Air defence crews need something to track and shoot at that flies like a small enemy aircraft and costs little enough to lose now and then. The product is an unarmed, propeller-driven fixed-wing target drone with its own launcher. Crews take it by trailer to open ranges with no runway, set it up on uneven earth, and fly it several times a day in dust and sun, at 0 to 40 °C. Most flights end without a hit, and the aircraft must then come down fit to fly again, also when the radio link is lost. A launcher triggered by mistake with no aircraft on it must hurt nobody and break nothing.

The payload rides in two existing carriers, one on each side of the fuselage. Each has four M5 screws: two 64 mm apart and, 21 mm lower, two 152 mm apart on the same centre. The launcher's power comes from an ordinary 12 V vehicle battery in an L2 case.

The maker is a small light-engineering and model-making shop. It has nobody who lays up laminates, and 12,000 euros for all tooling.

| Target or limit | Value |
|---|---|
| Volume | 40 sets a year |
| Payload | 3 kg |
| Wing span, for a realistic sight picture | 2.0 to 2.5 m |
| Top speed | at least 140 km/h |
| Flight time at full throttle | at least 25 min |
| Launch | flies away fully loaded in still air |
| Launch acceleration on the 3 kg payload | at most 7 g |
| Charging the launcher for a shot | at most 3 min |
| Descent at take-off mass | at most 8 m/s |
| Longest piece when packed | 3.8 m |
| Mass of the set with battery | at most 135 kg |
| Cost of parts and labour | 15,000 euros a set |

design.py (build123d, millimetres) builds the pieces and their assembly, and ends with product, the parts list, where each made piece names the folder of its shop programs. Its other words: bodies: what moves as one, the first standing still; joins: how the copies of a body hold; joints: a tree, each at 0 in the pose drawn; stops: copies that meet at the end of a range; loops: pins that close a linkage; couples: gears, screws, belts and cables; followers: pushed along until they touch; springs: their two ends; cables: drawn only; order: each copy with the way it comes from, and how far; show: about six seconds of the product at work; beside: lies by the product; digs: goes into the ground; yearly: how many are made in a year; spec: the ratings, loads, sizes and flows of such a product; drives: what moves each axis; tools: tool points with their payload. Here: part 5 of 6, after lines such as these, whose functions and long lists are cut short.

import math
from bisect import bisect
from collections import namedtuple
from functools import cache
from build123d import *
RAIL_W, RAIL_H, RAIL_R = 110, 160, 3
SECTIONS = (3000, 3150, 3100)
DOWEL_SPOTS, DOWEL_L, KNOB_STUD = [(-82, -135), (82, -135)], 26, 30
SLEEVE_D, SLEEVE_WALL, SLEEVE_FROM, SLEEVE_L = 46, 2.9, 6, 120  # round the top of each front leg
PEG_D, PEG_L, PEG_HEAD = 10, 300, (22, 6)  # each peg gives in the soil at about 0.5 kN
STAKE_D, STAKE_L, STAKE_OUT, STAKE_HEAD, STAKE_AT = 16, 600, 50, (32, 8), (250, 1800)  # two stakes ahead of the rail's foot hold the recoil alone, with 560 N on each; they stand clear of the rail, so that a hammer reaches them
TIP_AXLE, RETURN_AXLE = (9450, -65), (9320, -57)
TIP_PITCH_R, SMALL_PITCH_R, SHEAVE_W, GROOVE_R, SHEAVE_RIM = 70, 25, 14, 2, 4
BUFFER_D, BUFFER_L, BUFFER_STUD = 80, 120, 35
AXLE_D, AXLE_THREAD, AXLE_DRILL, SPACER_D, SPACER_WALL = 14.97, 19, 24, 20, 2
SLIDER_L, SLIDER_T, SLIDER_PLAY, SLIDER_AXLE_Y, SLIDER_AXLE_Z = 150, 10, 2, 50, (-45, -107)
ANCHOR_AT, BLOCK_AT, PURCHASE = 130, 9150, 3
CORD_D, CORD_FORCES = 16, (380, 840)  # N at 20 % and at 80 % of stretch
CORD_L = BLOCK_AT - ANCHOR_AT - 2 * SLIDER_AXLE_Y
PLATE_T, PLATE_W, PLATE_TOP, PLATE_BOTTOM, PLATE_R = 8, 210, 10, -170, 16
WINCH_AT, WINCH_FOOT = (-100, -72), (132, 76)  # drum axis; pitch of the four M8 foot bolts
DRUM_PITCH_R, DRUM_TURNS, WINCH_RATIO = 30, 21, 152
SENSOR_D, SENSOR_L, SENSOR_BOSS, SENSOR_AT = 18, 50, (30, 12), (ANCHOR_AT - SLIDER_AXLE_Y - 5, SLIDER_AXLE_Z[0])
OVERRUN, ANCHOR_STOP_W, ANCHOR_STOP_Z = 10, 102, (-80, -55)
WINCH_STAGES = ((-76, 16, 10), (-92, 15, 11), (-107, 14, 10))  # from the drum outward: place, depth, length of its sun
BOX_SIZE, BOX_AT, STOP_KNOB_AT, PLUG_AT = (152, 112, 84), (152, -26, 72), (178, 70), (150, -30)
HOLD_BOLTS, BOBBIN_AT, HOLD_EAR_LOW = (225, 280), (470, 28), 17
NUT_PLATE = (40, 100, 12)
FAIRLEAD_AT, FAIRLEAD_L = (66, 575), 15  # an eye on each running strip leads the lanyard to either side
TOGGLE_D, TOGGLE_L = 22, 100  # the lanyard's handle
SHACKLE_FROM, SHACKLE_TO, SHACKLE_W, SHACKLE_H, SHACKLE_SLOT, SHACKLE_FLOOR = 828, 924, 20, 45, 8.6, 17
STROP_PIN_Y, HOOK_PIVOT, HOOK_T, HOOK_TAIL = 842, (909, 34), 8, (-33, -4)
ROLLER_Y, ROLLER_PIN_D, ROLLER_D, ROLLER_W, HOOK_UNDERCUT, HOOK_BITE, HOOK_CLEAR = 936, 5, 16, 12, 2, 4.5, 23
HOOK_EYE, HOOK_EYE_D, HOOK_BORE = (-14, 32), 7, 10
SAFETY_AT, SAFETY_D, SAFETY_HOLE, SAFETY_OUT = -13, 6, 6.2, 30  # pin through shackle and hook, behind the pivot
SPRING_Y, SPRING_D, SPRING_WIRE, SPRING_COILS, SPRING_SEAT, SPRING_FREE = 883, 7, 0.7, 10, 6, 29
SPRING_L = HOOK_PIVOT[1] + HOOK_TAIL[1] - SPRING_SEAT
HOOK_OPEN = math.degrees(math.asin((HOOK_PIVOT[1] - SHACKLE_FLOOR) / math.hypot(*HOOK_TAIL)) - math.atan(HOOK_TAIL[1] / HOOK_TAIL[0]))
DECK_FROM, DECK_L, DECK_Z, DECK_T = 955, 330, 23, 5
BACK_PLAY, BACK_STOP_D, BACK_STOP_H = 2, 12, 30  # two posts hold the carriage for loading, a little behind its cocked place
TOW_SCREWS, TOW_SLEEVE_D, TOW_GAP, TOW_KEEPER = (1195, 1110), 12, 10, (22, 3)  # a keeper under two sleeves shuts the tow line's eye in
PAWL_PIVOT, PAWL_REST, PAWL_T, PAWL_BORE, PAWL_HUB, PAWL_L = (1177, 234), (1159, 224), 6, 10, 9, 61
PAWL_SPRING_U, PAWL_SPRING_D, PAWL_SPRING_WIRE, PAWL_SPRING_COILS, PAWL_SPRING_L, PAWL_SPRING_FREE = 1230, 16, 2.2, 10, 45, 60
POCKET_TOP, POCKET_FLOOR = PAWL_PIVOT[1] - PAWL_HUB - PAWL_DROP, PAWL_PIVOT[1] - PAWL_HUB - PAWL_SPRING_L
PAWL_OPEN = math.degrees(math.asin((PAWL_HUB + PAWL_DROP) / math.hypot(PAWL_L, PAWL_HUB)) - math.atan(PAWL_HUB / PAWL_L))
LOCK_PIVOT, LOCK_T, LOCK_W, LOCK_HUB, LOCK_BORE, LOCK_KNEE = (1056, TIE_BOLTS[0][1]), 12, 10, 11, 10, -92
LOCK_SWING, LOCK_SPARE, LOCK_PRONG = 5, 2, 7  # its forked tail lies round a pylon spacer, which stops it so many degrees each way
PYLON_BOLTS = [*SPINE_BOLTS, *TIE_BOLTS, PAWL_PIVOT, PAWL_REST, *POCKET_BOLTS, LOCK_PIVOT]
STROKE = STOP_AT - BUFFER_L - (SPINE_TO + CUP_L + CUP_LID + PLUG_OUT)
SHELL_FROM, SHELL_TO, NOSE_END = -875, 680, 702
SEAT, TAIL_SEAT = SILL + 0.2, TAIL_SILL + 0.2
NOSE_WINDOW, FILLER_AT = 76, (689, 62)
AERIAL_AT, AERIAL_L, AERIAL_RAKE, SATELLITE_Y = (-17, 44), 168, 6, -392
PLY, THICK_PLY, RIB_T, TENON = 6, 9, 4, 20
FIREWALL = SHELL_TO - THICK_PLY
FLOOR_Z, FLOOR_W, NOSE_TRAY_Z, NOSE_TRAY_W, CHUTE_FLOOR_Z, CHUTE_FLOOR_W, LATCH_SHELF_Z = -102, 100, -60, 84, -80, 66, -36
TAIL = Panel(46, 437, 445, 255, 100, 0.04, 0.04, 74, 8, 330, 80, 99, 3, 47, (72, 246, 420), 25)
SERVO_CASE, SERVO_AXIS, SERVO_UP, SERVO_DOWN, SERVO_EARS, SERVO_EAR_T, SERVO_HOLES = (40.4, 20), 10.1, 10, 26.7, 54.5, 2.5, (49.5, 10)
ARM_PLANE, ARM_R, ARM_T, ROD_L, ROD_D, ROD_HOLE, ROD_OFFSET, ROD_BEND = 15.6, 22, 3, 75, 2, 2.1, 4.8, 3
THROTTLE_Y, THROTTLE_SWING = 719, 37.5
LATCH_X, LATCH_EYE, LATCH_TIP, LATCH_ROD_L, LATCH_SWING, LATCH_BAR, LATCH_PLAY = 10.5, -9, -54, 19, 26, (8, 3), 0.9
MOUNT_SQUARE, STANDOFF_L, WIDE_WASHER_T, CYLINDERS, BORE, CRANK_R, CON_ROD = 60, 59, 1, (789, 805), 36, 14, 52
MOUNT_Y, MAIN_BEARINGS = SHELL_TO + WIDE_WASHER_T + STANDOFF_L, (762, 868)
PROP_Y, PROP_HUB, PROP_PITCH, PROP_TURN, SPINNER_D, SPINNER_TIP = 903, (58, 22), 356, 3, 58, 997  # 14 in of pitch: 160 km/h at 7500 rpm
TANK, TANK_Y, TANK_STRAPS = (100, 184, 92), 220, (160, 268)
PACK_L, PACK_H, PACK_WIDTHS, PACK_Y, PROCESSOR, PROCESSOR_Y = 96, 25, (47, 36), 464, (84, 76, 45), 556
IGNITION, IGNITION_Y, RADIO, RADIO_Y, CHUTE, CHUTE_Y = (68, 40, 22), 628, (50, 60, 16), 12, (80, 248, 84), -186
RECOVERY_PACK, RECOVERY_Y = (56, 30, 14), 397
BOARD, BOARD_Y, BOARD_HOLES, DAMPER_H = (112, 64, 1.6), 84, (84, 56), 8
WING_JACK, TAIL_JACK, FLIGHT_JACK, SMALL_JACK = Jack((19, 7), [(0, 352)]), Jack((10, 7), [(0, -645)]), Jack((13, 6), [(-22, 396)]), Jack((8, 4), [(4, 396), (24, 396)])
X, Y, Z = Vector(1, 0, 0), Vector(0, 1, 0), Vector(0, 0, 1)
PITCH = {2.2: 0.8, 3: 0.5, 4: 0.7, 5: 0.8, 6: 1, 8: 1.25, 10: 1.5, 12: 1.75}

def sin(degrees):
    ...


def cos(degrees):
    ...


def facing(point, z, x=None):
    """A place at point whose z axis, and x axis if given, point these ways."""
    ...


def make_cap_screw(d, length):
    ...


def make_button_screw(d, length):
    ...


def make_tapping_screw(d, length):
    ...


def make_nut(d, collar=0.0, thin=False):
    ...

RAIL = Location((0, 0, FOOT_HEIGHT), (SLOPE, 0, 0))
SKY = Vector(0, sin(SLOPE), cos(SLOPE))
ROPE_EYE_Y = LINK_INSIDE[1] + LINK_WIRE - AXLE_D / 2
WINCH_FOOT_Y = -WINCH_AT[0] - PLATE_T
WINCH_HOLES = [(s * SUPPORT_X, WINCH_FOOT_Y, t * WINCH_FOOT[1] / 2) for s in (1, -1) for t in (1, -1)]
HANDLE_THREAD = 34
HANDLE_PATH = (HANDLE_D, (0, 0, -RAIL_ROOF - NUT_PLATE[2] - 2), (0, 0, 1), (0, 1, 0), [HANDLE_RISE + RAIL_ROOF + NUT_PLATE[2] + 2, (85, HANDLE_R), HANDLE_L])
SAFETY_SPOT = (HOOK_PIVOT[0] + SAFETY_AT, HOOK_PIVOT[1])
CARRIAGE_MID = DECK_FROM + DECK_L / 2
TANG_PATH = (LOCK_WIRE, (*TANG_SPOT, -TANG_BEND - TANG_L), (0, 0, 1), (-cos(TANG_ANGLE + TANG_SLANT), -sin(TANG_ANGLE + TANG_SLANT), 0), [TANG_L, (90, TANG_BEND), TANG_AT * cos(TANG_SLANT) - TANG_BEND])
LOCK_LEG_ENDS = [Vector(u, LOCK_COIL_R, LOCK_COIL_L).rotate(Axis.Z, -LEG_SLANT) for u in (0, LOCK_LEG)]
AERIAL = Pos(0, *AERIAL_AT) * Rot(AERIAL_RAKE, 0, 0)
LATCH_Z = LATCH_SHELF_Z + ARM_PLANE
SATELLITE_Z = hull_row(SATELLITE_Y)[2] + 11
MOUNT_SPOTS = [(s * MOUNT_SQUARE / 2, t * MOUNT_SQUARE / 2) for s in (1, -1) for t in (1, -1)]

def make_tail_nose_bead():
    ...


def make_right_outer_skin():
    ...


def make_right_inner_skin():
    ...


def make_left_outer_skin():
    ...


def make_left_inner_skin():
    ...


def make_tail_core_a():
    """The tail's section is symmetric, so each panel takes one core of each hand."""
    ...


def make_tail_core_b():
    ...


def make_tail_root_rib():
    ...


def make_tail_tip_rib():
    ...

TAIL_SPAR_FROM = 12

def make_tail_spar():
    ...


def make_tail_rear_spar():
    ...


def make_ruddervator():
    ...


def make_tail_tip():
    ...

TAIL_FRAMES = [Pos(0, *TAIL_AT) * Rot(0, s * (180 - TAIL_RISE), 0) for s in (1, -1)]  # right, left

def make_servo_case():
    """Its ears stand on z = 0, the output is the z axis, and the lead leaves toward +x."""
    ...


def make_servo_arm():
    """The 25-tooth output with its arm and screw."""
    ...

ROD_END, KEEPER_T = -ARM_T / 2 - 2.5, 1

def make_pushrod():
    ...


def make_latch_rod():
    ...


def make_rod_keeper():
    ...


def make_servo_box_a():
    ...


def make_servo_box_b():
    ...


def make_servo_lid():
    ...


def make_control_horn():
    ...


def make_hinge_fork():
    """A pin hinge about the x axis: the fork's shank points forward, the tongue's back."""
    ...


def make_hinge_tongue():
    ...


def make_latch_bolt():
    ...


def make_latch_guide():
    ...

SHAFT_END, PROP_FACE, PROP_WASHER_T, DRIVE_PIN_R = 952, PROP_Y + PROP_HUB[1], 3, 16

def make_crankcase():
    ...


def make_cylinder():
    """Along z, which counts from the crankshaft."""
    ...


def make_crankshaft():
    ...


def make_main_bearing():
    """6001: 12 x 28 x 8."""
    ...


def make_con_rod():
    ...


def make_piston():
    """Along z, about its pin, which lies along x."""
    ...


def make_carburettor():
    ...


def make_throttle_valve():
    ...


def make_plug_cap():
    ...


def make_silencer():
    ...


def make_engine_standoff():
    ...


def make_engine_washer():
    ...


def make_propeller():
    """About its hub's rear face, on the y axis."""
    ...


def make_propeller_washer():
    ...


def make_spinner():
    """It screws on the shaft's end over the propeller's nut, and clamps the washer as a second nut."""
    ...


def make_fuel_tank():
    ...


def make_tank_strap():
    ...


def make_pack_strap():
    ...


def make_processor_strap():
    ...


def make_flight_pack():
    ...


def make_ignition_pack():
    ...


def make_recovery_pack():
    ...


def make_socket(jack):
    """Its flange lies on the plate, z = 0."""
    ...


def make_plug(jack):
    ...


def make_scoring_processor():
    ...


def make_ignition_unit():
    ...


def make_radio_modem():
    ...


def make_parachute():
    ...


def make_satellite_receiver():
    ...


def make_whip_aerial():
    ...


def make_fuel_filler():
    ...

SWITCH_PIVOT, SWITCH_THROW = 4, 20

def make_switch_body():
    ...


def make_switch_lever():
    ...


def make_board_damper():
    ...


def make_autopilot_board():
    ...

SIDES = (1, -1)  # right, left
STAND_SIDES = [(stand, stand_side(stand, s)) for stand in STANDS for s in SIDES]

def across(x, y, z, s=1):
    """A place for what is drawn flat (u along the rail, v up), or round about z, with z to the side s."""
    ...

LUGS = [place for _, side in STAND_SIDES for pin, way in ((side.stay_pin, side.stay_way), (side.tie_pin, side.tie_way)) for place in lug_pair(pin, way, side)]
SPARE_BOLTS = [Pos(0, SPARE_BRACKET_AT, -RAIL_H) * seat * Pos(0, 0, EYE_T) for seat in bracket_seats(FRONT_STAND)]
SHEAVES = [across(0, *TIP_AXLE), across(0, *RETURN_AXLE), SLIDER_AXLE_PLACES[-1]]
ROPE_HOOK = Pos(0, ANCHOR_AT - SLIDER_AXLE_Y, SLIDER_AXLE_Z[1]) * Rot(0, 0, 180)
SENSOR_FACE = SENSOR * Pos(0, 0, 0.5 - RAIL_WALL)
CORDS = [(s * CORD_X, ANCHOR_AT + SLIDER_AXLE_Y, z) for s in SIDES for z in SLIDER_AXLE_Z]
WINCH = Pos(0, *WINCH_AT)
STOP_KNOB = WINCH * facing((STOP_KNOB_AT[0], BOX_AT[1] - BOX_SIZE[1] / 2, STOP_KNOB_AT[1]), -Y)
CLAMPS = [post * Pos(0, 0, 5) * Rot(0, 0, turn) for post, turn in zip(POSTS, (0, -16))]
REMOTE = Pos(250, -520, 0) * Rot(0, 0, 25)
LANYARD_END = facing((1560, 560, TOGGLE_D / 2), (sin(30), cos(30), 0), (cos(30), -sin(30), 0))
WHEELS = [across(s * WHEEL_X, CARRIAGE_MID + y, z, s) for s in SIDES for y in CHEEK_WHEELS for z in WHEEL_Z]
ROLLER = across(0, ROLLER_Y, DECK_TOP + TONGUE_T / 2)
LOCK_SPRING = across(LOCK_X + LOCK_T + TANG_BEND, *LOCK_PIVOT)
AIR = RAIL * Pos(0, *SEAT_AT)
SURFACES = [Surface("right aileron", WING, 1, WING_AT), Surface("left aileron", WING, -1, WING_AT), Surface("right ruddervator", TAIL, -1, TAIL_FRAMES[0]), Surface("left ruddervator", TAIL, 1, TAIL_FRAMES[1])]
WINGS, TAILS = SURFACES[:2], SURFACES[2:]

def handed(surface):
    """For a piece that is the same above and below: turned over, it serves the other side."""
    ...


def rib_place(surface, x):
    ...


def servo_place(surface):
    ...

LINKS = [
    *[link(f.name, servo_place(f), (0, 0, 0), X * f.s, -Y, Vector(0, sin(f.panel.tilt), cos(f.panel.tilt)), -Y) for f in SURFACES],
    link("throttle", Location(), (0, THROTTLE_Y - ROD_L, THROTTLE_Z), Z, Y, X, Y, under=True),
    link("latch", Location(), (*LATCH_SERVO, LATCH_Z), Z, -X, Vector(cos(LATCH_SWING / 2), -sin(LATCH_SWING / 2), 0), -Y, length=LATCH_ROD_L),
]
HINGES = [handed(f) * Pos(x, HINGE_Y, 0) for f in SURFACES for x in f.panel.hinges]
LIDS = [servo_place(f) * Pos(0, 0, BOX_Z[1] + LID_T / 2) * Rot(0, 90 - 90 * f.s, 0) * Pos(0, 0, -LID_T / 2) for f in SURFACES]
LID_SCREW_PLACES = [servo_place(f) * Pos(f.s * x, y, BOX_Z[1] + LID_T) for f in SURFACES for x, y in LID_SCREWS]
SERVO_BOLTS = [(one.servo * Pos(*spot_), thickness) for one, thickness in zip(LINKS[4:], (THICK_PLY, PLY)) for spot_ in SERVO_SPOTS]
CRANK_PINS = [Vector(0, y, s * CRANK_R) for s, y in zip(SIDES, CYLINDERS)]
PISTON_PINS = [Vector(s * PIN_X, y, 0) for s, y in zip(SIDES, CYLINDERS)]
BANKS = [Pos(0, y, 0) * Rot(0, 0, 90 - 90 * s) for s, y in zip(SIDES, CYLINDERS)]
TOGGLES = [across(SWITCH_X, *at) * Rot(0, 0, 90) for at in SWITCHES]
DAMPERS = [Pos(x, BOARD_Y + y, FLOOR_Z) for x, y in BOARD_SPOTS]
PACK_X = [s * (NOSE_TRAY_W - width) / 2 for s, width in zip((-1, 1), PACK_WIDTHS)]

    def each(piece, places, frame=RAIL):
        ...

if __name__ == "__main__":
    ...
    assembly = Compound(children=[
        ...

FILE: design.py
        *each(make_tail_spar(), [handed(f) * across(TAIL_SPAR_FROM, TAIL.spar_y, 0) for f in TAILS], AIR),  # Tail spar
        AIR * TAIL_FRAMES[0] * make_right_outer_skin(),  # Right outer skin-1
        AIR * TAIL_FRAMES[0] * make_right_inner_skin(),  # Right inner skin-1
        AIR * TAIL_FRAMES[1] * make_left_outer_skin(),  # Left outer skin-1
        AIR * TAIL_FRAMES[1] * make_left_inner_skin(),  # Left inner skin-1
        *each(make_tail_core_a(), [handed(f) for f in TAILS], AIR),  # Tail core A
        *each(make_tail_core_b(), [handed(f) for f in TAILS], AIR),  # Tail core B
        *each(make_tail_nose_bead(), [handed(f) for f in TAILS], AIR),  # Tail nose bead
        *each(make_tail_root_rib(), [rib_place(f, TAIL.root + RIB_T / 2) for f in TAILS], AIR),  # Tail root rib
        *each(make_tail_tip_rib(), [rib_place(f, TAIL.tip - RIB_T / 2) for f in TAILS], AIR),  # Tail tip rib
        *each(make_tail_rear_spar(), [handed(f) for f in TAILS], AIR),  # Tail rear spar
        *each(make_ruddervator(), [handed(f) for f in TAILS], AIR),  # Ruddervator
        *each(make_tail_tip(), [handed(f) for f in TAILS], AIR),  # Tail tip
        *each(make_hinge_fork(), HINGES, AIR),  # Hinge fork
        *each(make_hinge_tongue(), HINGES, AIR),  # Hinge tongue
        *each(make_control_horn(), [f.frame * Pos(f.s * f.panel.arm_x, 0, 0) for f in SURFACES], AIR),  # Control horn
        *each(make_servo_box_a(), [servo_place(f) for f in SURFACES if f.s > 0], AIR),  # Servo box A
        *each(make_servo_box_b(), [servo_place(f) for f in SURFACES if f.s < 0], AIR),  # Servo box B
        *each(make_servo_lid(), LIDS, AIR),  # Servo lid
        *each(make_tapping_screw(2.2, 6.5), LID_SCREW_PLACES, AIR),  # Lid screw
        *each(make_servo_case(), [one.servo for one in LINKS], AIR),  # Servo case
        *each(make_servo_arm(), [one.arm for one in LINKS], AIR),  # Servo arm
        *each(make_pushrod(), [one.rod for one in LINKS[:5]], AIR),  # Pushrod
        AIR * LINKS[5].rod * make_latch_rod(),  # Latch rod-1
        *each(make_rod_keeper(), [one.rod * Pos(x, 0, -ARM_T / 2 - 0.2 - KEEPER_T) for one in LINKS for x in (0, one.length)], AIR),  # Rod keeper
        *each(make_cap_screw(3, 16), [place * Pos(0, 0, SERVO_EAR_T) for place, _ in SERVO_BOLTS], AIR),  # Servo screw
        *each(make_nut(3, 1.6), [place * facing((0, 0, -thickness), -Z) for place, thickness in SERVO_BOLTS], AIR),  # Servo nut
        AIR * Pos(LATCH_X, 0, LATCH_Z - LATCH_BAR[1] / 2) * make_latch_bolt(),  # Latch bolt-1
        AIR * Pos(LATCH_X, 0, 0) * make_latch_guide(),  # Latch guide-1
        AIR * make_crankcase(),  # Crankcase-1
        *each(make_cylinder(), [across(0, y, 0, s) for s, y in zip(SIDES, CYLINDERS)], AIR),  # Cylinder
        AIR * make_crankshaft(),  # Crankshaft-1
        *each(make_main_bearing(), [facing((0, y, 0), Y) for y in MAIN_BEARINGS], AIR),  # Main bearing
        *each(make_con_rod(), [facing(big, Y, small - big) for big, small in zip(CRANK_PINS, PISTON_PINS)], AIR),  # Con rod
        *each(make_piston(), [across(*pin, s) for s, pin in zip(SIDES, PISTON_PINS)], AIR),  # Piston
        AIR * make_carburettor(),  # Carburettor-1
        AIR * Pos(0, THROTTLE_Y, 0) * make_throttle_valve(),  # Throttle valve-1
        *each(make_plug_cap(), BANKS, AIR),  # Plug cap
        *each(make_silencer(), BANKS, AIR),  # Silencer
        *each(make_engine_standoff(), [facing((x, MOUNT_Y - STANDOFF_L, z), Y) for x, z in MOUNT_SPOTS], AIR),  # Engine standoff
        *each(make_engine_washer(), [facing((x, y, z), Y * s) for y, s in ((FIREWALL, -1), (SHELL_TO, 1)) for x, z in MOUNT_SPOTS], AIR),  # Engine washer
        *each(make_cap_screw(5, 80), [facing((x, FIREWALL - WIDE_WASHER_T, z), -Y) for x, z in MOUNT_SPOTS], AIR),  # Engine screw

        AIR * Pos(0, PROP_Y, 0) * Rot(0, PROP_TURN, 0) * make_propeller(),  # Propeller-1
        AIR * facing((0, PROP_FACE, 0), Y) * make_propeller_washer(),  # Propeller washer-1
        AIR * facing((0, PROP_FACE + PROP_WASHER_T, 0), Y) * make_nut(10),  # Propeller nut-1
        AIR * facing((0, PROP_FACE + PROP_WASHER_T, 0), Y, X) * make_spinner(),  # Spinner-1
        AIR * Pos(0, TANK_Y, FLOOR_Z) * make_fuel_tank(),  # Fuel tank-1
        *each(make_tank_strap(), [Pos(0, y, FLOOR_Z) for y in TANK_STRAPS], AIR),  # Tank strap
        AIR * Pos(0, *FILLER_AT) * make_fuel_filler(),  # Fuel filler-1
        AIR * Pos(PACK_X[0], PACK_Y, NOSE_TRAY_Z) * make_flight_pack(),  # Flight pack-1
        AIR * Pos(PACK_X[1], PACK_Y, NOSE_TRAY_Z) * make_ignition_pack(),  # Ignition pack-1
        AIR * Pos(0, PACK_Y, NOSE_TRAY_Z) * make_pack_strap(),  # Pack strap-1
        AIR * Pos(0, RECOVERY_Y, NOSE_TRAY_Z) * make_recovery_pack(),  # Recovery pack-1
        *each(make_socket(WING_JACK), [Pos(*at, SEAT) for at in WING_JACK.spots], AIR),  # Wing socket
        *each(make_plug(WING_JACK), [Pos(*at, SEAT) for at in WING_JACK.spots], AIR),  # Wing plug
        *each(make_socket(TAIL_JACK), [Pos(*at, TAIL_SEAT) for at in TAIL_JACK.spots], AIR),  # Tail socket
        *each(make_plug(TAIL_JACK), [Pos(*at, TAIL_SEAT) for at in TAIL_JACK.spots], AIR),  # Tail plug
        *each(make_socket(FLIGHT_JACK), [Pos(*at, SEAT) for at in FLIGHT_JACK.spots], AIR),  # Flight pack socket
        *each(make_plug(FLIGHT_JACK), [Pos(*at, SEAT) for at in FLIGHT_JACK.spots], AIR),  # Flight pack plug
        *each(make_socket(SMALL_JACK), [Pos(*at, SEAT) for at in SMALL_JACK.spots], AIR),  # Small pack socket
        *each(make_plug(SMALL_JACK), [Pos(*at, SEAT) for at in SMALL_JACK.spots], AIR),  # Small pack plug
        AIR * Pos(0, PROCESSOR_Y, NOSE_TRAY_Z) * make_scoring_processor(),  # Scoring processor-1
        AIR * Pos(0, PROCESSOR_Y, NOSE_TRAY_Z) * make_processor_strap(),  # Processor strap-1
        AIR * Pos(0, IGNITION_Y, NOSE_TRAY_Z) * make_ignition_unit(),  # Ignition unit-1
        AIR * Pos(0, RADIO_Y, FLOOR_Z) * make_radio_modem(),  # Radio modem-1
        AIR * Pos(0, CHUTE_Y, CHUTE_FLOOR_Z) * make_parachute(),  # Parachute-1
        AIR * Pos(0, SATELLITE_Y, SATELLITE_Z - 8.6) * make_satellite_receiver(),  # Satellite receiver-1
        AIR * AERIAL * make_whip_aerial(),  # Whip aerial-1
        AIR * AERIAL * facing((0, 0, -10), -Z) * make_nut(6),  # Aerial nut-1
        *each(make_switch_body(), TOGGLES, AIR),  # Switch body
        *each(make_switch_lever(), [place * Pos(0, 0, SWITCH_PIVOT) * Rot(0, SWITCH_THROW / 2, 0) for place in TOGGLES], AIR),  # Switch lever
        *each(make_nut(6, thin=True), TOGGLES, AIR),  # Switch nut
        *each(make_board_damper(), DAMPERS, AIR),  # Board damper
        *each(make_nut(3, 1.6), [place * facing((0, 0, -PLY), -Z) for place in DAMPERS], AIR),  # Damper nut
        AIR * Pos(0, BOARD_Y, FLOOR_Z + DAMPER_H) * make_autopilot_board(),  # Autopilot board-1
        *each(make_button_screw(3, 6), [place * Pos(0, 0, DAMPER_H + BOARD[2]) for place in DAMPERS], AIR),  # Board screw
    ])


# ---------------------------------------------------------------- The product: helpers


def spot(point, frame=RAIL):
    return [round(v, 3) for v in (frame * Pos(*Vector(point))).position]


def way(vector, frame=RAIL):
    return [round(v, 6) for v in (frame * Pos(*Vector(vector))).position - frame.position]


def copies(name, *numbers):
    """Copies by their numbers; one number n alone stands for 1 to n."""
    return [f"{name}-{n}" for n in (numbers if len(numbers) > 1 else range(1, numbers[0] + 1))]


def put(what, vector=Z, travel=40, frame=RAIL):
    return {"put": [what] if isinstance(what, str) else list(what), "from": way(vector, frame), "travel": travel}


def group(name, first, *steps):
    return {"group": name, "steps": [{"put": [first] if isinstance(first, str) else list(first)}, *steps]}


def made(material, finish, *names, **more):
    return {name: {"folder": name.lower().replace(" ", "_"), "material": material, "finish": finish, **more} for name in names}


def bought(name, material, finish, grams, **more):
    return {"bought": name, "material": material, "finish": finish, "grams": grams, **more}


def thread(d, start, end, male=False, pitch=None):
    return {"male": male, "d": d, "pitch": pitch or PITCH[d], "from": list(start), "to": list(end)}


def hinge(name, on, moves, point, vector=X, frame=RAIL, **more):
    return {"name": name, "type": "hinge", "on": on, "moves": moves, "at": spot(point, frame), "axis": way(vector, frame), **more}


def slide(name, on, moves, point, vector=Y, frame=RAIL, **more):
    return {**hinge(name, on, moves, point, vector, frame, **more), "type": "slide"}


def cable(d, finish, *points):
    """A cable through points (body, [x, y, z]); at each it heads between its two neighbours."""
    at = [Vector(p) for _, p in points]
    legs = [(b - a).normalized() for a, b in zip(at, at[1:])]
    ways = [(a + b).normalized() for a, b in zip([legs[0], *legs], [*legs, legs[-1]])]
    return {"d": d, "finish": finish, "through": [[body, list(p), [round(v, 4) for v in w]] for (body, p), w in zip(points, ways)]}


def along(body, frame, *points):
    return [(body, spot(p, frame)) for p in points]


# ---------------------------------------------------------------- The product: launcher

GREEN, BRIGHT, ZINC, BLACK = "#33452f paint", "aluminium", "zinc steel", "black plastic"
ALUMINIUM, EXTRUSION, ACETAL, STEEL = "aluminium 6061-T6", "aluminium 6063-T6", "acetal (POM)", "mild steel S235"
WINCH_UNIT = "winch 1100 kg: DC gear motor 12 V 0.9 kW, three-stage planetary gearbox 152:1, with brake, drum, contactor, relay, breaker, stop knob and remote plug"
CAR_BATTERY = "lead-acid battery 12 V 60 Ah, L2"
GROUND = Location()

LAUNCHER_PIECES = {
    **made(EXTRUSION, GREEN, "Rear rail", "Middle rail", "Front rail"),
    **made(ALUMINIUM, GREEN, "Plain flange", "Gusset", "Head cheek", "Head deck", "Head doubler", "Stop rib", "Rear leg", "Front leg", "Rear stay", "Front stay", "Rear tie", "Front tie",
           "Leg eye", "Stay eye", "Tie eye", "Leg lug", "Foot", "Carriage deck", "Carriage cheek", "Pylon plate", "Pylon spine", "Pylon spacer", "Spring pocket",
           "Tapped flange", "Stop plate", "Winch plate", "Rear bracket", "Front bracket", "Side plate", "Anchor stop", "Leg sleeve", "Catch tongue"),
    **made(ALUMINIUM, GREEN, "Sensor boss", threads=[thread(SENSOR_D, (0, 0, 0), (0, 0, SENSOR_BOSS[1]), pitch=1)]),
    **made(ALUMINIUM, BRIGHT, "Tip sheave", "Small sheave", "Head spacer", "Slider spacer", "Shackle", "Buffer cup", "Buffer lid", "Head guard", "Block guard"),
    **made("stainless steel 420", "stainless steel", "Head axle", "Slider axle"),
    **made("stainless steel 303", "stainless steel", "Pawl bush", "Interlock axle"),
    **made(ALUMINIUM, "dark grey anodised aluminium", "Interlock lever"),
    **made("stainless spring steel 301", "stainless steel", "Interlock spring"),
    **made(ACETAL, "white plastic", "Slider cheek", "Bobbin", "Guide button"),
    **made(ACETAL, BLACK, "Wheel"),
    **made(STEEL, GREEN, "Strop bracket"),
    **made(STEEL, ZINC, "Nut plate", threads=[thread(d, (0, y - sum(HOLD_BOLTS) / 2, 0), (0, y - sum(HOLD_BOLTS) / 2, -NUT_PLATE[2])) for y, d in zip(HOLD_BOLTS, (12, 10))]),
    **made(STEEL, "black paint", "Clamp handle", threads=[thread(10, HANDLE_PATH[1], Vector(HANDLE_PATH[1]) + Z * HANDLE_THREAD, True)]),
    **made("steel C45", ZINC, "Release hook", "Pawl"),
    **made("stainless steel 304", "stainless steel", "Tow keeper"),
    **made("stainless steel 304", "stainless steel", "Hook spring", "Pawl spring"),
    **{name: {"bought": size} for name, size in {
        "Flange dowel": "ISO2338 8x26", "Shackle pin": "ISO2338 8x20", "Bracket washer": "ISO7089 M10", "Bracket bolt": "ISO4017 M10x30", "Lug bolt": "ISO4017 M10x35", "Lug nut": "ISO7040 M10",
        "Sheave inner ring": "BEARING 6202", "Sheave outer ring": "BEARING 6202", "Wheel inner ring": "BEARING 608", "Wheel outer ring": "BEARING 608", "Head screw": "ISO7380 M8x20",
        "Slider screw": "ISO10642 M8x25", "Winch bolt": "ISO4762 M8x25", "Hold washer": "ISO7089 M12", "Hold bolt": "ISO4017 M12x20", "Handle nut": "ISO7040 M10", "Bobbin bolt": "ISO4017 M10x90",
        "Bobbin nut": "ISO7040 M10", "Cheek screw": "ISO7380 M5x16", "Tongue screw": "ISO4762 M6x25", "Tongue nut": "ISO7040 M6", "Spine screw": "ISO7380 M8x25", "Tow screw": "ISO7380 M8x35",
        "Pylon screw": "ISO4762 M5x45", "Pylon nut": "ISO7040 M5", "Buffer screw": "ISO4762 M10x110", "Buffer washer": "ISO7089 M12", "Buffer nut": "ISO7040 M12", "Fairlead nut": "ISO7040 M6",
        "Joint screw": "ISO4762 M10x35", "Joint washer": "ISO7089 M10", "Back stop screw": "ISO4762 M6x45", "Back stop nut": "ISO7040 M6", "Roller pin": "ISO2338 5x24"}.items()},
    "Hand knob": bought("star knob 40, M8x30 stud, DIN 6336", "pa6, glass-filled", "red plastic", 34, threads=[thread(8, (0, 0, 0), (0, 0, -KNOB_STUD), True)]),
    "Ground peg": bought(f"ground peg {PEG_D} x {PEG_L} with forged head", "steel C45", ZINC, 195),
    "Ground stake": bought(f"ground stake {STAKE_D} x {STAKE_L} with forged head, 985 g", "steel C45", ZINC, 115),  # 115 g of it is drawn, above the ground
    "Keeper pin": bought("slotted spring pin ISO 8752 4 x 24, heavy duty", "stainless spring steel 301", "stainless steel", 1.4),
    "Sheave shim": bought("spacer sleeve 15.2 x 20 x 2.5", "stainless steel 304", "stainless steel", 2.6),
    "Back stop": bought("spacer sleeve 6.4 x 12 x 30", "stainless steel 304", "stainless steel", 19),
    "Hook bush": bought("wrapped composite bush 8 x 10 x 8", "mild steel strip with sintered bronze and PTFE lining", "tin-plated steel", 1.7),
    **{name: bought("yoke track roller NATR5-PP, sealed needle bearing 5 x 16 x 12, 3.2 kN", "bearing steel 100Cr6", "steel", grams) for name, grams in (("Roller inner ring", 5), ("Catch roller", 9))},
    "Lanyard handle": bought("toggle handle 22 x 100 for 5 mm cord", "pp", BLACK, 34),
    "Rope hook": bought("quick link 7 mm with screw gate, 16 x 52 inside, 5.4 kN working and 27 kN breaking load", "steel", ZINC, 51),
    "Tip buffer": bought("cellular polyurethane buffer 80 x 120 with end plates, M12 x 35 stud, 2.2 kJ", "polyurethane on steel plates", "black rubber", 560, threads=[thread(12, (0, 0, 0), (0, 0, -BUFFER_STUD), True)]),
    "Buffer plug": bought("polyurethane buffer 52 x 25, 90 Shore A, on a steel base with an 11 mm hole", "polyurethane on a steel plate", "#5a2020 rubber", 95),
    "Shock cord": bought(f"shock cord {CORD_D} mm with crimped latch hooks, 4955 mm free, {CORD_FORCES[0]} N at 20 % and {CORD_FORCES[1]} N at 80 % stretch", "rubber", "dark grey fabric", 950),
    "Safety pin": bought("ball-lock pin 6 x 20 with button head", "stainless steel 303", "stainless steel", 18),
    "Fairlead": bought("eye bolt M6 x 15", "stainless steel 316", "stainless steel", 8, threads=[thread(6, (0, 0, -FAIRLEAD_L), (0, 0, 0), True)]),
    "Strop": bought("wire rope strop 4 mm, 372 mm between eyes", "stainless steel 316", "blackened steel", 32),
    "Limit sensor": bought("inductive proximity switch M18 x 1, flush, 8 mm range, 12 V, normally closed", "brass", "nickel plated", 70, threads=[thread(SENSOR_D, (0, 0, 0), (0, 0, SENSOR_L), True, 1)]),
    "Sensor nut": bought("lock nut M18 x 1, 24 across flats", "brass", "nickel plated", 8, threads=[thread(SENSOR_D, (0, 0, 0), (0, 0, 4), pitch=1)]),
    "Wheel screw": bought("shoulder screw 8 x 10, M6, ISO 7379, 12.9", "alloy steel 12.9", "blackened steel", 11, threads=[thread(6, (0, 0, -2.6), (0, 0, -11), True)]),
    "Wheel spacer": bought("spacer sleeve 8.2 x 12 x 3", "stainless steel 304", "stainless steel", 1.4),
    "Tow sleeve": bought("spacer sleeve 8.4 x 12 x 10", "stainless steel 304", "stainless steel", 4.5),
    "Interlock sleeve": bought("spacer sleeve 10.2 x 14 x 6", "stainless steel 304", "stainless steel", 3.4),
    "Winch frame": bought(WINCH_UNIT, "aluminium A380", "dark grey paint", 1300, threads=[thread(8, hole, Vector(hole) - Y * 18) for hole in WINCH_HOLES]),
    "Winch tie rod": bought(WINCH_UNIT, "aluminium", BRIGHT, 60),
    "Winch drum": bought(WINCH_UNIT, "aluminium with 5 m of 5 mm rope", "black paint", 750),
    "Winch gear housing": bought(WINCH_UNIT, "steel", "grey paint", 1300),
    "Winch cap": bought(WINCH_UNIT, "aluminium", "chrome", 200),
    **{name: bought(WINCH_UNIT, "steel", "blackened steel", grams) for name, grams in (("Third carrier", 360), ("Second carrier", 340), ("First carrier", 320))},
    "Winch armature": bought(WINCH_UNIT, "steel and copper", "copper", 2000),
    "Winch bearing": bought(WINCH_UNIT, "bearing steel 100Cr6", "steel", 19),
    "Winch motor": bought(WINCH_UNIT, "steel", "black paint", 2400),
    "Winch box": bought(WINCH_UNIT, "pp", BLACK, 230),
    "Winch contactor": bought(WINCH_UNIT, "pa6 and copper", "grey plastic", 520),
    "Stop knob": bought(WINCH_UNIT, "pa6", "red plastic", 40),
    "Remote plug": bought(WINCH_UNIT, "pa6", BLACK, 35),
    "Remote": bought("corded winch remote with rocker switch, 12 V 5 A", "abs", BLACK, 160),
    "Battery case": bought(CAR_BATTERY, "pp with lead plates", "light grey plastic", 13300),
    "Battery lid": bought(CAR_BATTERY, "pp", "#1f4fa8 plastic", 500),
    "Battery post": bought(CAR_BATTERY, "lead", "grey metal", 60),
    "Red clamp": bought("battery clamp, spring clip 150 mm, 200 A, red", "steel", "#b3202c plastic", 110),
    "Black clamp": bought("battery clamp, spring clip 150 mm, 200 A, black", "steel", BLACK, 110),
}

LEG_NAMES = [*copies("Rear leg", 2), *copies("Front leg", 2)]
LEG_EYES = [*copies("Stay eye", 9, 10), *copies("Leg eye", 2)]
STAY_NAMES = [*copies("Rear stay", 2), *copies("Front stay", 2)]
TIE_NAMES = ["Rear tie-1", "Front tie-1"]
SHEAVE_NAMES = ["Tip sheave-1", *copies("Small sheave", 2)]
SHEAVE_BODIES = ["tip sheave", "return sheave", "block sheave"]
RAIL_NAMES = ["Rear rail-1", "Middle rail-1", "Front rail-1"]
FLANGE_NAMES = [("Plain flange-1", 0), ("Tapped flange-1", 1), ("Plain flange-2", 1), ("Tapped flange-2", 2)]  # with the section that each is welded to
WINCH_PARTS = ["Winch frame-1", *copies("Winch tie rod", 2), "Winch drum-1", "Winch gear housing-1", "Winch cap-1", "Third carrier-1", "Second carrier-1", "First carrier-1", "Winch armature-1", *copies("Winch bearing", 2),
               "Winch motor-1", "Winch box-1", "Winch contactor-1", "Stop knob-1", "Remote plug-1"]
ON_THE_GROUND = ["Battery case-1", "Battery lid-1", *copies("Battery post", 2), "Remote-1", "Lanyard handle-1"]


def slider_parts(k):
    return [*copies("Slider cheek", 2 * k + 1, 2 * k + 2), *copies("Slider axle", *range(4 * k + 1, 4 * k + 5)), *copies("Slider screw", *range(8 * k + 1, 8 * k + 9))]


LAUNCHER_BODIES = {
    "launcher": ["Rear rail-1"],  # and the shackle, which lies loose on the rail between its strops and the carriage
    "drum": ["Winch drum-1", "Third carrier-1"], "second stage": ["Second carrier-1"], "first stage": ["First carrier-1"], "armature": ["Winch armature-1"], "stop knob": ["Stop knob-1"],
    "cord anchor": [*slider_parts(0), *copies("Slider spacer", 3, 4)], "rope hook": ["Rope hook-1"],
    "cord block": [*slider_parts(1), *copies("Slider spacer", 1, 2, 5, 6), "Sheave inner ring-3", *copies("Sheave shim", 5, 6), *copies("Block guard", 2), *copies("Keeper pin", 5, 6)],
    **{body: [name, f"Sheave outer ring-{k}"] for k, (body, name) in enumerate(zip(SHEAVE_BODIES, SHEAVE_NAMES), 1)},
    "hook": ["Release hook-1", "Hook bush-1"], "roller": ["Catch roller-1"], "safety pin": ["Safety pin-1"], "pawl": ["Pawl-1"], "interlock": ["Interlock lever-1"],
    "carriage": ["Carriage deck-1", *copies("Carriage cheek", 2), *copies("Cheek screw", 6), *copies("Guide button", 4), *copies("Wheel inner ring", 8), *copies("Wheel spacer", 8), *copies("Wheel screw", 8),
                 "Catch tongue-1", *copies("Tongue screw", 2), *copies("Tongue nut", 2), "Pylon spine-1", "Spine screw-1", *copies("Tow sleeve", 2), *copies("Tow screw", 2), *copies("Pylon plate", 2),
                 *copies("Pylon spacer", 2), *copies("Pawl bush", 4), "Spring pocket-1", *copies("Pylon screw", len(PYLON_BOLTS)), *copies("Pylon nut", len(PYLON_BOLTS)),
                 "Buffer cup-1", "Buffer lid-1", "Buffer screw-1", "Buffer plug-1", "Tow keeper-1", "Roller pin-1", "Roller inner ring-1", "Interlock axle-1", "Interlock sleeve-1"],
    **{f"wheel {k}": [f"Wheel-{k}", f"Wheel outer ring-{k}"] for k in range(1, 9)},
}

# All welds are TIG fillets; every screw in a tapped hole, but the hand knobs, the joint screws (30 N m) and the clamp handle, gets medium threadlocker, and so does the gate of the rope's link
LAUNCHER_JOINS = [
    *[[name, RAIL_NAMES[k], "weld"] for name, k in FLANGE_NAMES],
    *[[f"{brace}-{2 * n + i}", other, "weld"] for brace in ("Gusset", "Side plate") for n, (name, k) in enumerate(FLANGE_NAMES) for i in (1, 2) for other in (name, RAIL_NAMES[k])],
    ["Anchor stop-1", "Winch plate-1", "weld"], ["Sensor boss-1", "Rear rail-1", "weld"], *[[f"Leg sleeve-{k}", f"Front leg-{k}", "weld"] for k in (1, 2)],
    *[[name, RAIL_NAMES[k], "weld"] for name, k in (("Winch plate-1", 0), ("Rear bracket-1", 0), ("Rear bracket-2", 0), ("Front bracket-1", 1), ("Front bracket-2", 2), ("Front bracket-3", 2),
                                                    ("Head cheek-1", 2), ("Head cheek-2", 2), ("Head deck-1", 2))],
    *[[name, "Head deck-1", "weld"] for name in (*copies("Head cheek", 2), "Stop plate-1", *copies("Stop rib", 2))],
    *[[name, "Stop plate-1", "weld"] for name in copies("Stop rib", 2)],
    *[[name, "Head doubler-1", "weld"] for name in (*copies("Head cheek", 2), "Head deck-1")],
    *[[name, leg, "weld"] for k, leg in enumerate(LEG_NAMES) for name in (LEG_EYES[k], f"Foot-{k + 1}", *copies("Leg lug", *range(4 * k + 1, 4 * k + 5)))],
    *[[f"Stay eye-{2 * k + i}", stay, "weld"] for k, stay in enumerate(STAY_NAMES) for i in (1, 2)],
    *[[f"Tie eye-{2 * k + i}", tie, "weld"] for k, tie in enumerate(TIE_NAMES) for i in (1, 2)],
    *[[f"Flange dowel-{k}", f"Tapped flange-{(k + 1) // 2}", "press"] for k in range(1, 5)],
    *[[f"Sheave outer ring-{k}", name, "press"] for k, name in enumerate(SHEAVE_NAMES, 1)],
    *[[f"Wheel outer ring-{k}", f"Wheel-{k}", "press"] for k in range(1, 9)],
    *[[f"Guide button-{k}", f"Carriage cheek-{(k + 1) // 2}", "press"] for k in range(1, 5)],
    *[[pin, "Shackle-1", "press"] for pin in copies("Shackle pin", 2)],
    *[[f"Strop-{k}", other, "linked"] for k in (1, 2) for other in (f"Bobbin-{k}", "Shackle pin-1")],
    *[[f"Keeper pin-{k}", plate, "press"] for k in range(1, 7) for plate in copies("Head guard" if k < 5 else "Block guard", 2)],
    *[[f"Ground peg-{k}", f"Foot-{k}", "rests"] for k in range(1, 5)],
    ["Hook bush-1", "Release hook-1", "press"], ["Roller pin-1", "Catch tongue-1", "press"],
    ["Red clamp-1", "Battery post-1", "clamp"], ["Black clamp-1", "Battery post-2", "clamp"],
]

ROPE_A_DEGREE = math.radians(DRUM_PITCH_R)
WINCH_STOP = round(-OVERRUN / ROPE_A_DEGREE, 2)
STAGE_RATIO = WINCH_RATIO ** (1 / 3)
LAUNCHER_JOINTS = [
    hinge("winch", "launcher", "drum", (0, *WINCH_AT), range=[WINCH_STOP, 360 * DRUM_TURNS]),
    *[hinge(body, "launcher", body, (x, *WINCH_AT)) for body, x in (("armature", 140), ("first stage", WINCH_STAGES[2][0]), ("second stage", WINCH_STAGES[1][0]))],
    slide("stop knob", "launcher", "stop knob", (0, 0, 0), -Z, RAIL * STOP_KNOB, range=[0, 5], holds_by=["Stop knob-1", "Winch box-1"]),
    slide("cord anchor", "launcher", "cord anchor", (0, ANCHOR_AT, -RAIL_H / 2)),
    hinge("rope hook", "cord anchor", "rope hook", ROPE_HOOK.position, slack=True),
    slide("safety pin", "launcher", "safety pin", (0, *SAFETY_SPOT), -X, range=[0, SAFETY_OUT], loose=True),
    hinge("release", "launcher", "hook", (0, *HOOK_PIVOT), range=[0, round(HOOK_OPEN, 1)], after={"safety pin": SAFETY_OUT}),
    slide("carriage", "launcher", "carriage", (0, CARRIAGE_MID, 0), range=[-BACK_PLAY, STROKE], after={"safety pin": SAFETY_OUT, "release": HOOK_CLEAR}, holds_by=["Release hook-1", "Catch roller-1"]),
    hinge("roller", "carriage", "roller", ROLLER.position),
    hinge("pawl", "carriage", "pawl", (0, *PAWL_PIVOT), -X, range=[0, round(PAWL_OPEN, 1)]),
    hinge("interlock", "carriage", "interlock", (0, *LOCK_PIVOT), range=[-LOCK_SWING, LOCK_SPARE]),
    slide("cord block", "launcher", "cord block", (0, BLOCK_AT, -RAIL_H / 2)),
    *[hinge(body, on, body, place.position) for body, on, place in zip(SHEAVE_BODIES, ("launcher", "launcher", "cord block"), SHEAVES)],
    *[hinge(f"wheel {k}", "carriage", f"wheel {k}", place.position) for k, place in enumerate(WHEELS, 1)],
]

LAUNCHER_STOPS = [
    {"joint": "winch", "at": WINCH_STOP, "between": ["Slider cheek-1", "Anchor stop-1"]},
    {"joint": "carriage", "at": -BACK_PLAY, "between": ["Carriage deck-1", "Back stop-1"]}, {"joint": "carriage", "at": STROKE, "between": ["Buffer plug-1", "Tip buffer-1"]},
    *[{"joint": "release", "at": at, "between": ["Release hook-1", "Shackle-1"]} for at in (0, round(HOOK_OPEN, 1))],
    {"joint": "pawl", "at": 0, "between": ["Pawl-1", "Pawl bush-2"]}, {"joint": "pawl", "at": round(PAWL_OPEN, 1), "between": ["Pawl-1", "Spring pocket-1"]},
    *[{"joint": "interlock", "at": at, "between": ["Interlock lever-1", "Pylon spacer-1"]} for at in (-LOCK_SWING, LOCK_SPARE)],
]

LAUNCHER_COUPLES = [
    {"follows": "armature", "drive": "winch", "ratio": WINCH_RATIO, "between": ["Winch armature-1", "Third carrier-1"], "unit": True},
    {"follows": "second stage", "drive": "winch", "ratio": round(STAGE_RATIO, 2), "between": ["Second carrier-1", "Third carrier-1"], "unit": True},
    {"follows": "first stage", "drive": "second stage", "ratio": round(STAGE_RATIO, 2), "between": ["First carrier-1", "Second carrier-1"], "unit": True},
    {"follows": "cord anchor", "drive": "winch", "ratio": ROPE_A_DEGREE, "cable": True},
    {"follows": "cord block", "drive": "carriage", "ratio": -1 / PURCHASE, "cable": True},
]

LAUNCHER_SPRINGS = [
    {"copy": "Hook spring-1", "from": ["launcher", spot((0, SPRING_Y, SPRING_SEAT))], "to": ["hook", spot((0, SPRING_Y, SPRING_SEAT + SPRING_L))]},
    {"copy": "Pawl spring-1", "from": ["carriage", spot((0, PAWL_SPRING_U, POCKET_FLOOR))], "to": ["pawl", spot((0, PAWL_SPRING_U, POCKET_FLOOR + PAWL_SPRING_L))]},
    {"copy": "Interlock spring-1", "from": ["carriage", spot(LOCK_LEG_ENDS[1], RAIL * LOCK_SPRING)], "to": ["interlock", spot(TANG_PATH[1], RAIL * LOCK_SPRING)]},
    *[{"copy": f"Shock cord-{k}", "from": ["cord anchor", spot(cord)], "to": ["cord block", spot(Vector(cord) + Y * CORD_L)]} for k, cord in enumerate(CORDS, 1)],
]


def round_sheave(body, centre, r, *angles):
    """Points of the tow line on a sheave, each with its way along the groove."""
    sense = math.copysign(1, angles[-1] - angles[0])
    return [[body, spot((0, centre[0] + r * cos(a), centre[1] + r * sin(a))), way((0, -sense * sin(a), sense * cos(a)))] for a in angles]


def recoil_tie(s):
    """Polyester rope, knotted behind a lower lashing hole of the winch plate and hauled tight round the stake on the side s with a trucker's hitch."""
    x, z = s * (PLATE_W / 2 - PLATE_R), PLATE_BOTTOM + PLATE_R
    hole, stake = Vector(*spot((x, 6, z))), Vector(s * STAKE_AT[0], STAKE_AT[1], 20)
    run = (stake - hole).normalized()
    return cable(6, "white fabric", *along("launcher", RAIL, (x, -PLATE_T - 6, z), (x, 6, z)), *along("launcher", GROUND, hole + run * 40, stake - run * (STAKE_D / 2)))


BLOCK_FRONT, TOW_Z, TOW_EYE_R = BLOCK_AT + SLIDER_AXLE_Y, DECK_Z - TOW_GAP / 2, TOW_SLEEVE_D / 2 + 1.6
TOW_THROAT = (0, TOW_SCREWS[0] + 50, TOW_Z)
WINCH_FRAME = RAIL * WINCH
LAUNCHER_CABLES = [
    {"d": 3, "finish": "black fabric", "through": [  # tow line of braided polyethylene, 8 kN, with spliced eyes
        ["carriage", spot(TOW_THROAT), way(-Y)], *[["carriage", spot((TOW_EYE_R * cos(a), TOW_SCREWS[0] - TOW_EYE_R * sin(a), TOW_Z)), way((-sin(a), -cos(a), 0))] for a in (0, 90, 180)],
        ["carriage", spot(TOW_THROAT), way(Y)], *round_sheave("launcher", TIP_AXLE, TIP_PITCH_R, 90, 0, -90),
        *round_sheave("cord block", (BLOCK_FRONT, SLIDER_AXLE_Z[1]), SMALL_PITCH_R, 270, 180, 90), *round_sheave("launcher", RETURN_AXLE, SMALL_PITCH_R, -90, 0, 90),
        ["cord block", spot((0, BLOCK_FRONT + AXLE_D / 2, SLIDER_AXLE_Z[0])), way(-Y)]]},
    # winch rope, lanyard, two battery leads, two motor leads, the remote's cord, the limit switch's lead, two recoil ties
    cable(5, "black fabric", *along("drum", WINCH_FRAME, (0, 0, -DRUM_PITCH_R - 5)), *along("launcher", WINCH_FRAME, (0, WINCH_FOOT_Y, -DRUM_PITCH_R - 4)), *along("cord anchor", RAIL * ROPE_HOOK, (0, ROPE_EYE_Y, 0))),
    cable(5, "white fabric", *along("hook", RAIL, (0, HOOK_PIVOT[0] + HOOK_EYE[0] - 10, HOOK_PIVOT[1] + HOOK_EYE[1])), *along("launcher", RAIL, (26, 800, 14), (50, 660, 5), (FAIRLEAD_AT[0] - 3.5, FAIRLEAD_AT[1] + 10, 8.5), (FAIRLEAD_AT[0] + 3.5, FAIRLEAD_AT[1] - 10, 8.5), (86, 544, -4), (100, 540, -150)),
          *along("launcher", GROUND, (225, 593, 420), (410, 577, 280), (672, 572, 150), (938, 612, 70), (1149, 699, 28), (1343, 680, 3)), *along("launcher", LANYARD_END, (-40, 0, 0), (TOGGLE_D / 2, 0, 0))),
    cable(9, "#7a1622 rubber", *along("launcher", WINCH_FRAME, (172, -1, 66), (196, -8, 66), (213, -36, 60), (215, -60, 32), (220, -60, -14), (236, -20, -70)),
          *along("launcher", GROUND, (271, -40, 350), (325, -106, 240), (332, -183, 170), (319, -246, 100), (380, -320, 12), (560, -320, 8), (680, -270, 70)), *along("launcher", CLAMPS[0], (42, -160, -4), (38, -137, 7))),
    cable(9, "black rubber", *along("launcher", WINCH_FRAME, (172, -37, 66), (192, -43, 60), (203, -58, 34), (205, -62, -6), (212, -30, -76)),
          *along("launcher", GROUND, (262, -98, 280), (287, -81, 150), (324, -115, 50), (369, -191, 8), (440, -290, 8), (520, -270, 40), (425, -285, 130)), *along("launcher", CLAMPS[1], (-42, -160, 2), (-38, -137, 7))),
    *[cable(9, "black rubber", *along("launcher", WINCH_FRAME, (x, -40, -22), (x + 4, -58, -52), (x + 40, -52, -92), (x + 84, -58, -56), (x + 76, -66, 0), (x + 74, -56, 46), (x + 88, y - 14, 82), (172, y, 86)))
      for x, y in ((104, -37), (118, -1))],
    cable(6, "black rubber", *along("launcher", WINCH_FRAME, (*PLUG_AT, 178), (132, -48, 200), (100, -110, 150), (90, -135, 10)),
          *along("launcher", GROUND, (125, -270, 390), (148, -215, 320), (172, -207, 200), (210, -232, 24), (196, -138, 4), (84, -136, 4), (18, -218, 4), (65, -314, 4), (158, -350, 4), (196, -410, 6)),
          *along("launcher", REMOTE, (0, 60, 15))),
    cable(4, "black rubber", *along("launcher", RAIL * SENSOR_FACE, (0, 0, SENSOR_L + 7), (0, 0, SENSOR_L + 14)), *along("launcher", RAIL, (-130, 52, -32), (-94, 24, -8), (-89, 6, -6), (-89, -14, -6)),
          *along("launcher", WINCH_FRAME, (-66, 66, 73), (0, 58, 68), (34, 30, 66), (40, -40, 76), (50, -84, 62), (66, -90, 14), (90, -68, 6), (104, -60, 36), (108, -51, 62))),
    *[recoil_tie(s) for s in SIDES],
]


def flange_steps(n):
    name, _ = FLANGE_NAMES[n]
    return [put(name, Y if n % 2 == 0 else -Y), put(copies("Gusset", 2 * n + 1, 2 * n + 2), -Z, 80), put(f"Side plate-{2 * n + 1}", X, 80), put(f"Side plate-{2 * n + 2}", -X, 80)]


def joint_steps(k):
    return [put(copies("Hand knob", *range(4 * k + 1, 4 * k + 5)), -Y), put(copies("Joint washer", 2 * k + 1, 2 * k + 2), -Y), put(copies("Joint screw", 2 * k + 1, 2 * k + 2), -Y)]


def leg_steps(k):
    _, side = STAND_SIDES[k]
    return [group(f"leg {k + 1}", LEG_NAMES[k], *([put(f"Leg sleeve-{k - 1}", -side.down, SLEEVE_L + 20)] if k > 1 else []), put(LEG_EYES[k], -side.down), put(f"Foot-{k + 1}", -SKY),
                  *[put(f"Leg lug-{4 * k + i}", side.stay_way if i < 3 else side.tie_way) for i in range(1, 5)]),
            put(f"@leg {k + 1}", side.normal), put(f"Bracket washer-{2 * k + 1}", side.normal), put(f"Bracket bolt-{2 * k + 1}", side.normal)]


def lug_steps(n):
    return [put(f"Lug bolt-{n + 1}", Z, 40, RAIL * LUGS[2 * n]), put(f"Lug nut-{n + 1}", Z, 20, RAIL * LUGS[2 * n + 1])]


def stay_steps(k):
    _, side = STAND_SIDES[k]
    length = (side.stay_top - side.stay_pin).normalized()
    return [group(f"stay {k + 1}", STAY_NAMES[k], put(f"Stay eye-{2 * k + 1}", length), put(f"Stay eye-{2 * k + 2}", -length)),
            {"put": [f"@stay {k + 1}"], "path": [way(side.stay_way * 25 + side.down * 70), way(side.normal * 80)]},
            put(f"Bracket washer-{2 * k + 2}", side.normal), put(f"Bracket bolt-{2 * k + 2}", side.normal), *lug_steps(2 * k)]


def tie_steps(k):
    _, side = STAND_SIDES[2 * k]
    return [group(f"tie {k + 1}", TIE_NAMES[k], put(f"Tie eye-{2 * k + 1}", X), put(f"Tie eye-{2 * k + 2}", -X)),
            put(f"@tie {k + 1}", Vector(0, side.down.Y, side.down.Z).normalized(), 70), *lug_steps(4 * k + 1), *lug_steps(4 * k + 3)]


def sheave_steps(k, axle_name):
    """A sheave with its bearing and shims on its axle."""
    return group(f"sheave {k}", SHEAVE_NAMES[k - 1], put([f"Sheave inner ring-{k}", f"Sheave outer ring-{k}"], X), put(axle_name, X, 110), put(f"Sheave shim-{2 * k - 1}", X, 60), put(f"Sheave shim-{2 * k}", -X, 60))


def guard_steps(name, plate, axles, pins, spacers):
    """Sheaves between their guards; axles gives the axle of each."""
    sheaves = [step for k, axle_name in axles.items() for step in (sheave_steps(k, axle_name), put(f"@sheave {k}", -X, 80))]
    return group(name, f"{plate}-1", *sheaves, put(f"{plate}-2", -X, 70), put(pins, X), put(spacers[::2], X, 60), put(spacers[1::2], -X, 60))


def slider_steps(k):
    right, left, *axles = slider_parts(k)[:6]
    screws = slider_parts(k)[6:]
    inside = [guard_steps("block", "Block guard", {3: axles.pop()}, copies("Keeper pin", 5, 6), copies("Slider spacer", 2)), put("@block", -X)] if k else []
    return group(f"slider {k + 1}", right, *inside, put(axles, -X, 100), put(screws[:4], X), put(copies("Slider spacer", 2 * k + 3, 2 * k + 4), -X, 70), *([] if k else [put("Rope hook-1", -X, 70)]),
                 put(left, -X), put(screws[4:], -X))


def wheel_steps(k):
    inward = -X if k <= 4 else X
    return [group(f"wheel set {k}", f"Wheel-{k}", put([f"Wheel inner ring-{k}", f"Wheel outer ring-{k}"], inward), put(f"Wheel screw-{k}", inward), put(f"Wheel spacer-{k}", -inward)),
            put(f"@wheel set {k}", inward, 20)]

def cheek_steps(k):
    return group(f"cheek {k}", f"Carriage cheek-{k}", put(copies("Guide button", 2 * k - 1, 2 * k), -X if k == 1 else X, 15), *[step for n in range(4 * k - 3, 4 * k + 1) for step in wheel_steps(n)])


LAUNCHER_ORDER = [
    {"put": ["Rear rail-1"]}, *flange_steps(0), group("foot plate", "Winch plate-1", put("Anchor stop-1", Y)), put("@foot plate", -Y, 70), put("Sensor boss-1", -X), put(copies("Rear bracket", 2), -Z),
    group("middle section", "Middle rail-1", *flange_steps(1), *flange_steps(2), put("Front bracket-1", -Z), put(copies("Flange dowel", 1, 2), -Y)),
    group("front section", "Front rail-1", *flange_steps(3), put(copies("Front bracket", 2, 3), -Z), put("Head cheek-1", X), put("Head doubler-1", -X), put("Head cheek-2", -X), put("Head deck-1"), put("Stop plate-1"), put(copies("Stop rib", 2)),
          put(copies("Flange dowel", 3, 4), -Y), put("Bracket bolt-9", Z, 40, RAIL * SPARE_BOLTS[0]), put("Bracket bolt-10", Z, 40, RAIL * SPARE_BOLTS[1]), put("Tip buffer-1", -Y), put("Buffer washer-1", Y), put("Buffer nut-1", Y),
          slider_steps(1), put("@slider 2", -Y, SECTIONS[2]),
          guard_steps("head sheaves", "Head guard", {1: "Head axle-1", 2: "Head axle-2"}, copies("Keeper pin", 4), copies("Head spacer", 4)), put("@head sheaves", -Z, 190),
          put(copies("Head screw", 1, 3), X), put(copies("Head screw", 2, 4), -X)),
    {"put": ["Nut plate-1"], "path": [way(Z * -5), way(Y * SECTIONS[0])]}, put("Strop bracket-1"), put("Hold washer-1"), put("Hold bolt-1"),
    group("handle", "Clamp handle-1", put("Handle nut-1", -Z)), put("@handle"),
    put("Bobbin-1"), put("Bobbin-2"), put("Bobbin bolt-1", -X, 100), put("Bobbin nut-1", X), put(copies("Fairlead", 2)), put(copies("Fairlead nut", 2), -Z, 15),
    put(copies("Back stop", 2)), put(copies("Back stop screw", 2), Z, 50), put(copies("Back stop nut", 2), -Z, 15),
    group("release", "Shackle-1", put("Hook spring-1"), group("hook", "Release hook-1", put("Hook bush-1", X, 15)), put("@hook"), put("Shackle pin-2", X), put("Shackle pin-1", X)),
    slider_steps(0), put("@slider 1", Y, SECTIONS[0]),
    group("trolley", "Carriage deck-1", put("Pylon spine-1"), put("Spine screw-1", -Z), put(copies("Tow sleeve", 2), -Z), put("Tow keeper-1", -Z), put(copies("Tow screw", 2), -Z),
          group("tongue", "Catch tongue-1", put(["Roller inner ring-1", "Catch roller-1"], Z, 25), put("Roller pin-1", X, 30)), put("@tongue"), put(copies("Tongue screw", 2)), put(copies("Tongue nut", 2), -Z),
          put("Pylon plate-2", -X), put(copies("Pylon spacer", 2), X),
          group("interlock", "Interlock axle-1", put("Interlock lever-1", -X), put("Interlock sleeve-1", -X)), put("@interlock", X), put("Interlock spring-1", X),
          put(copies("Pawl bush", 3, 4), X), put("Pawl-1", X), put(copies("Pawl bush", 2), X), put("Pylon plate-1", X),
          group("pocket", "Spring pocket-1", put("Pawl spring-1", Z, 50)), put("@pocket", Y), put(copies("Pylon screw", len(PYLON_BOLTS)), X, 60), put(copies("Pylon nut", len(PYLON_BOLTS)), -X),
          put("Buffer cup-1", Y), put("Buffer lid-1", Y), put("Buffer plug-1", Y), put("Buffer screw-1", Y, 140),
          cheek_steps(1), put("@cheek 1", -Z), cheek_steps(2), put("@cheek 2", -Z), put(copies("Cheek screw", 6))),
    put("@trolley", Y, SECTIONS[0] - SHACKLE_TO + 20), put("@release", Z, 60), put("Safety pin-1", -X, SAFETY_OUT),
    {"put": ["Strop-1"], "in_place": "threaded"}, {"put": ["Strop-2"], "in_place": "threaded"},  # their eyes are closed round bobbins and pin, and swaged there
    put("@middle section", Y), put("@front section", Y),
    # Before the joints are screwed shut, with a slider drawn to each of them, the slack cords are laid through the middle section and hooked on; they come out the same way, and the rope's eye passes the gate of its link there
    {"put": copies("Shock cord", 4), "in_place": "threaded"}, *joint_steps(0), *joint_steps(1),
    *[step for k in range(4) for step in leg_steps(k)], *[step for k in range(4) for step in stay_steps(k)], *tie_steps(0), *tie_steps(1), put(copies("Ground peg", 4), Z, PEG_L + 20, GROUND), put(copies("Ground stake", 2), Z, STAKE_L + 20, GROUND),
    put(WINCH_PARTS, -Y, 80), *[put(bolt, Y, 30) for bolt in copies("Winch bolt", 4)], group("sensor", "Limit sensor-1", put("Sensor nut-1", -X, 50)), put("@sensor", -X),
    put(ON_THE_GROUND, Z, 60, GROUND), put(["Red clamp-1", "Black clamp-1"], Z, 30, GROUND),
]

# ---------------------------------------------------------------- The product: aircraft

ORANGE, NYLON = "#f2440f paint", "PA12"  # two-pack polyurethane, which keeps fuel off the ABS
ENGINE = "petrol engine, two-stroke flat twin, 57 cc, 3.1 kW at 7500 rpm, motor unit with carburettor, plugs, Hall sensor and silencers"
SERVO = "digital servo 40 x 20, 7.4 V 2.6 A, 2 N m, metal gears 300:1, ball-raced, with 22 mm arm and a socket for its lead"
TOGGLE = "sealed miniature toggle switch M6, double-pole on-off, 3 A 28 V"
PIN_HINGE = "pin hinge with barbed shanks, 4 mm, nylon"
WING_SKINS = [[f"{hand} {side} skin-1" for side in ("upper", "lower")] for hand in ("Right", "Left")]
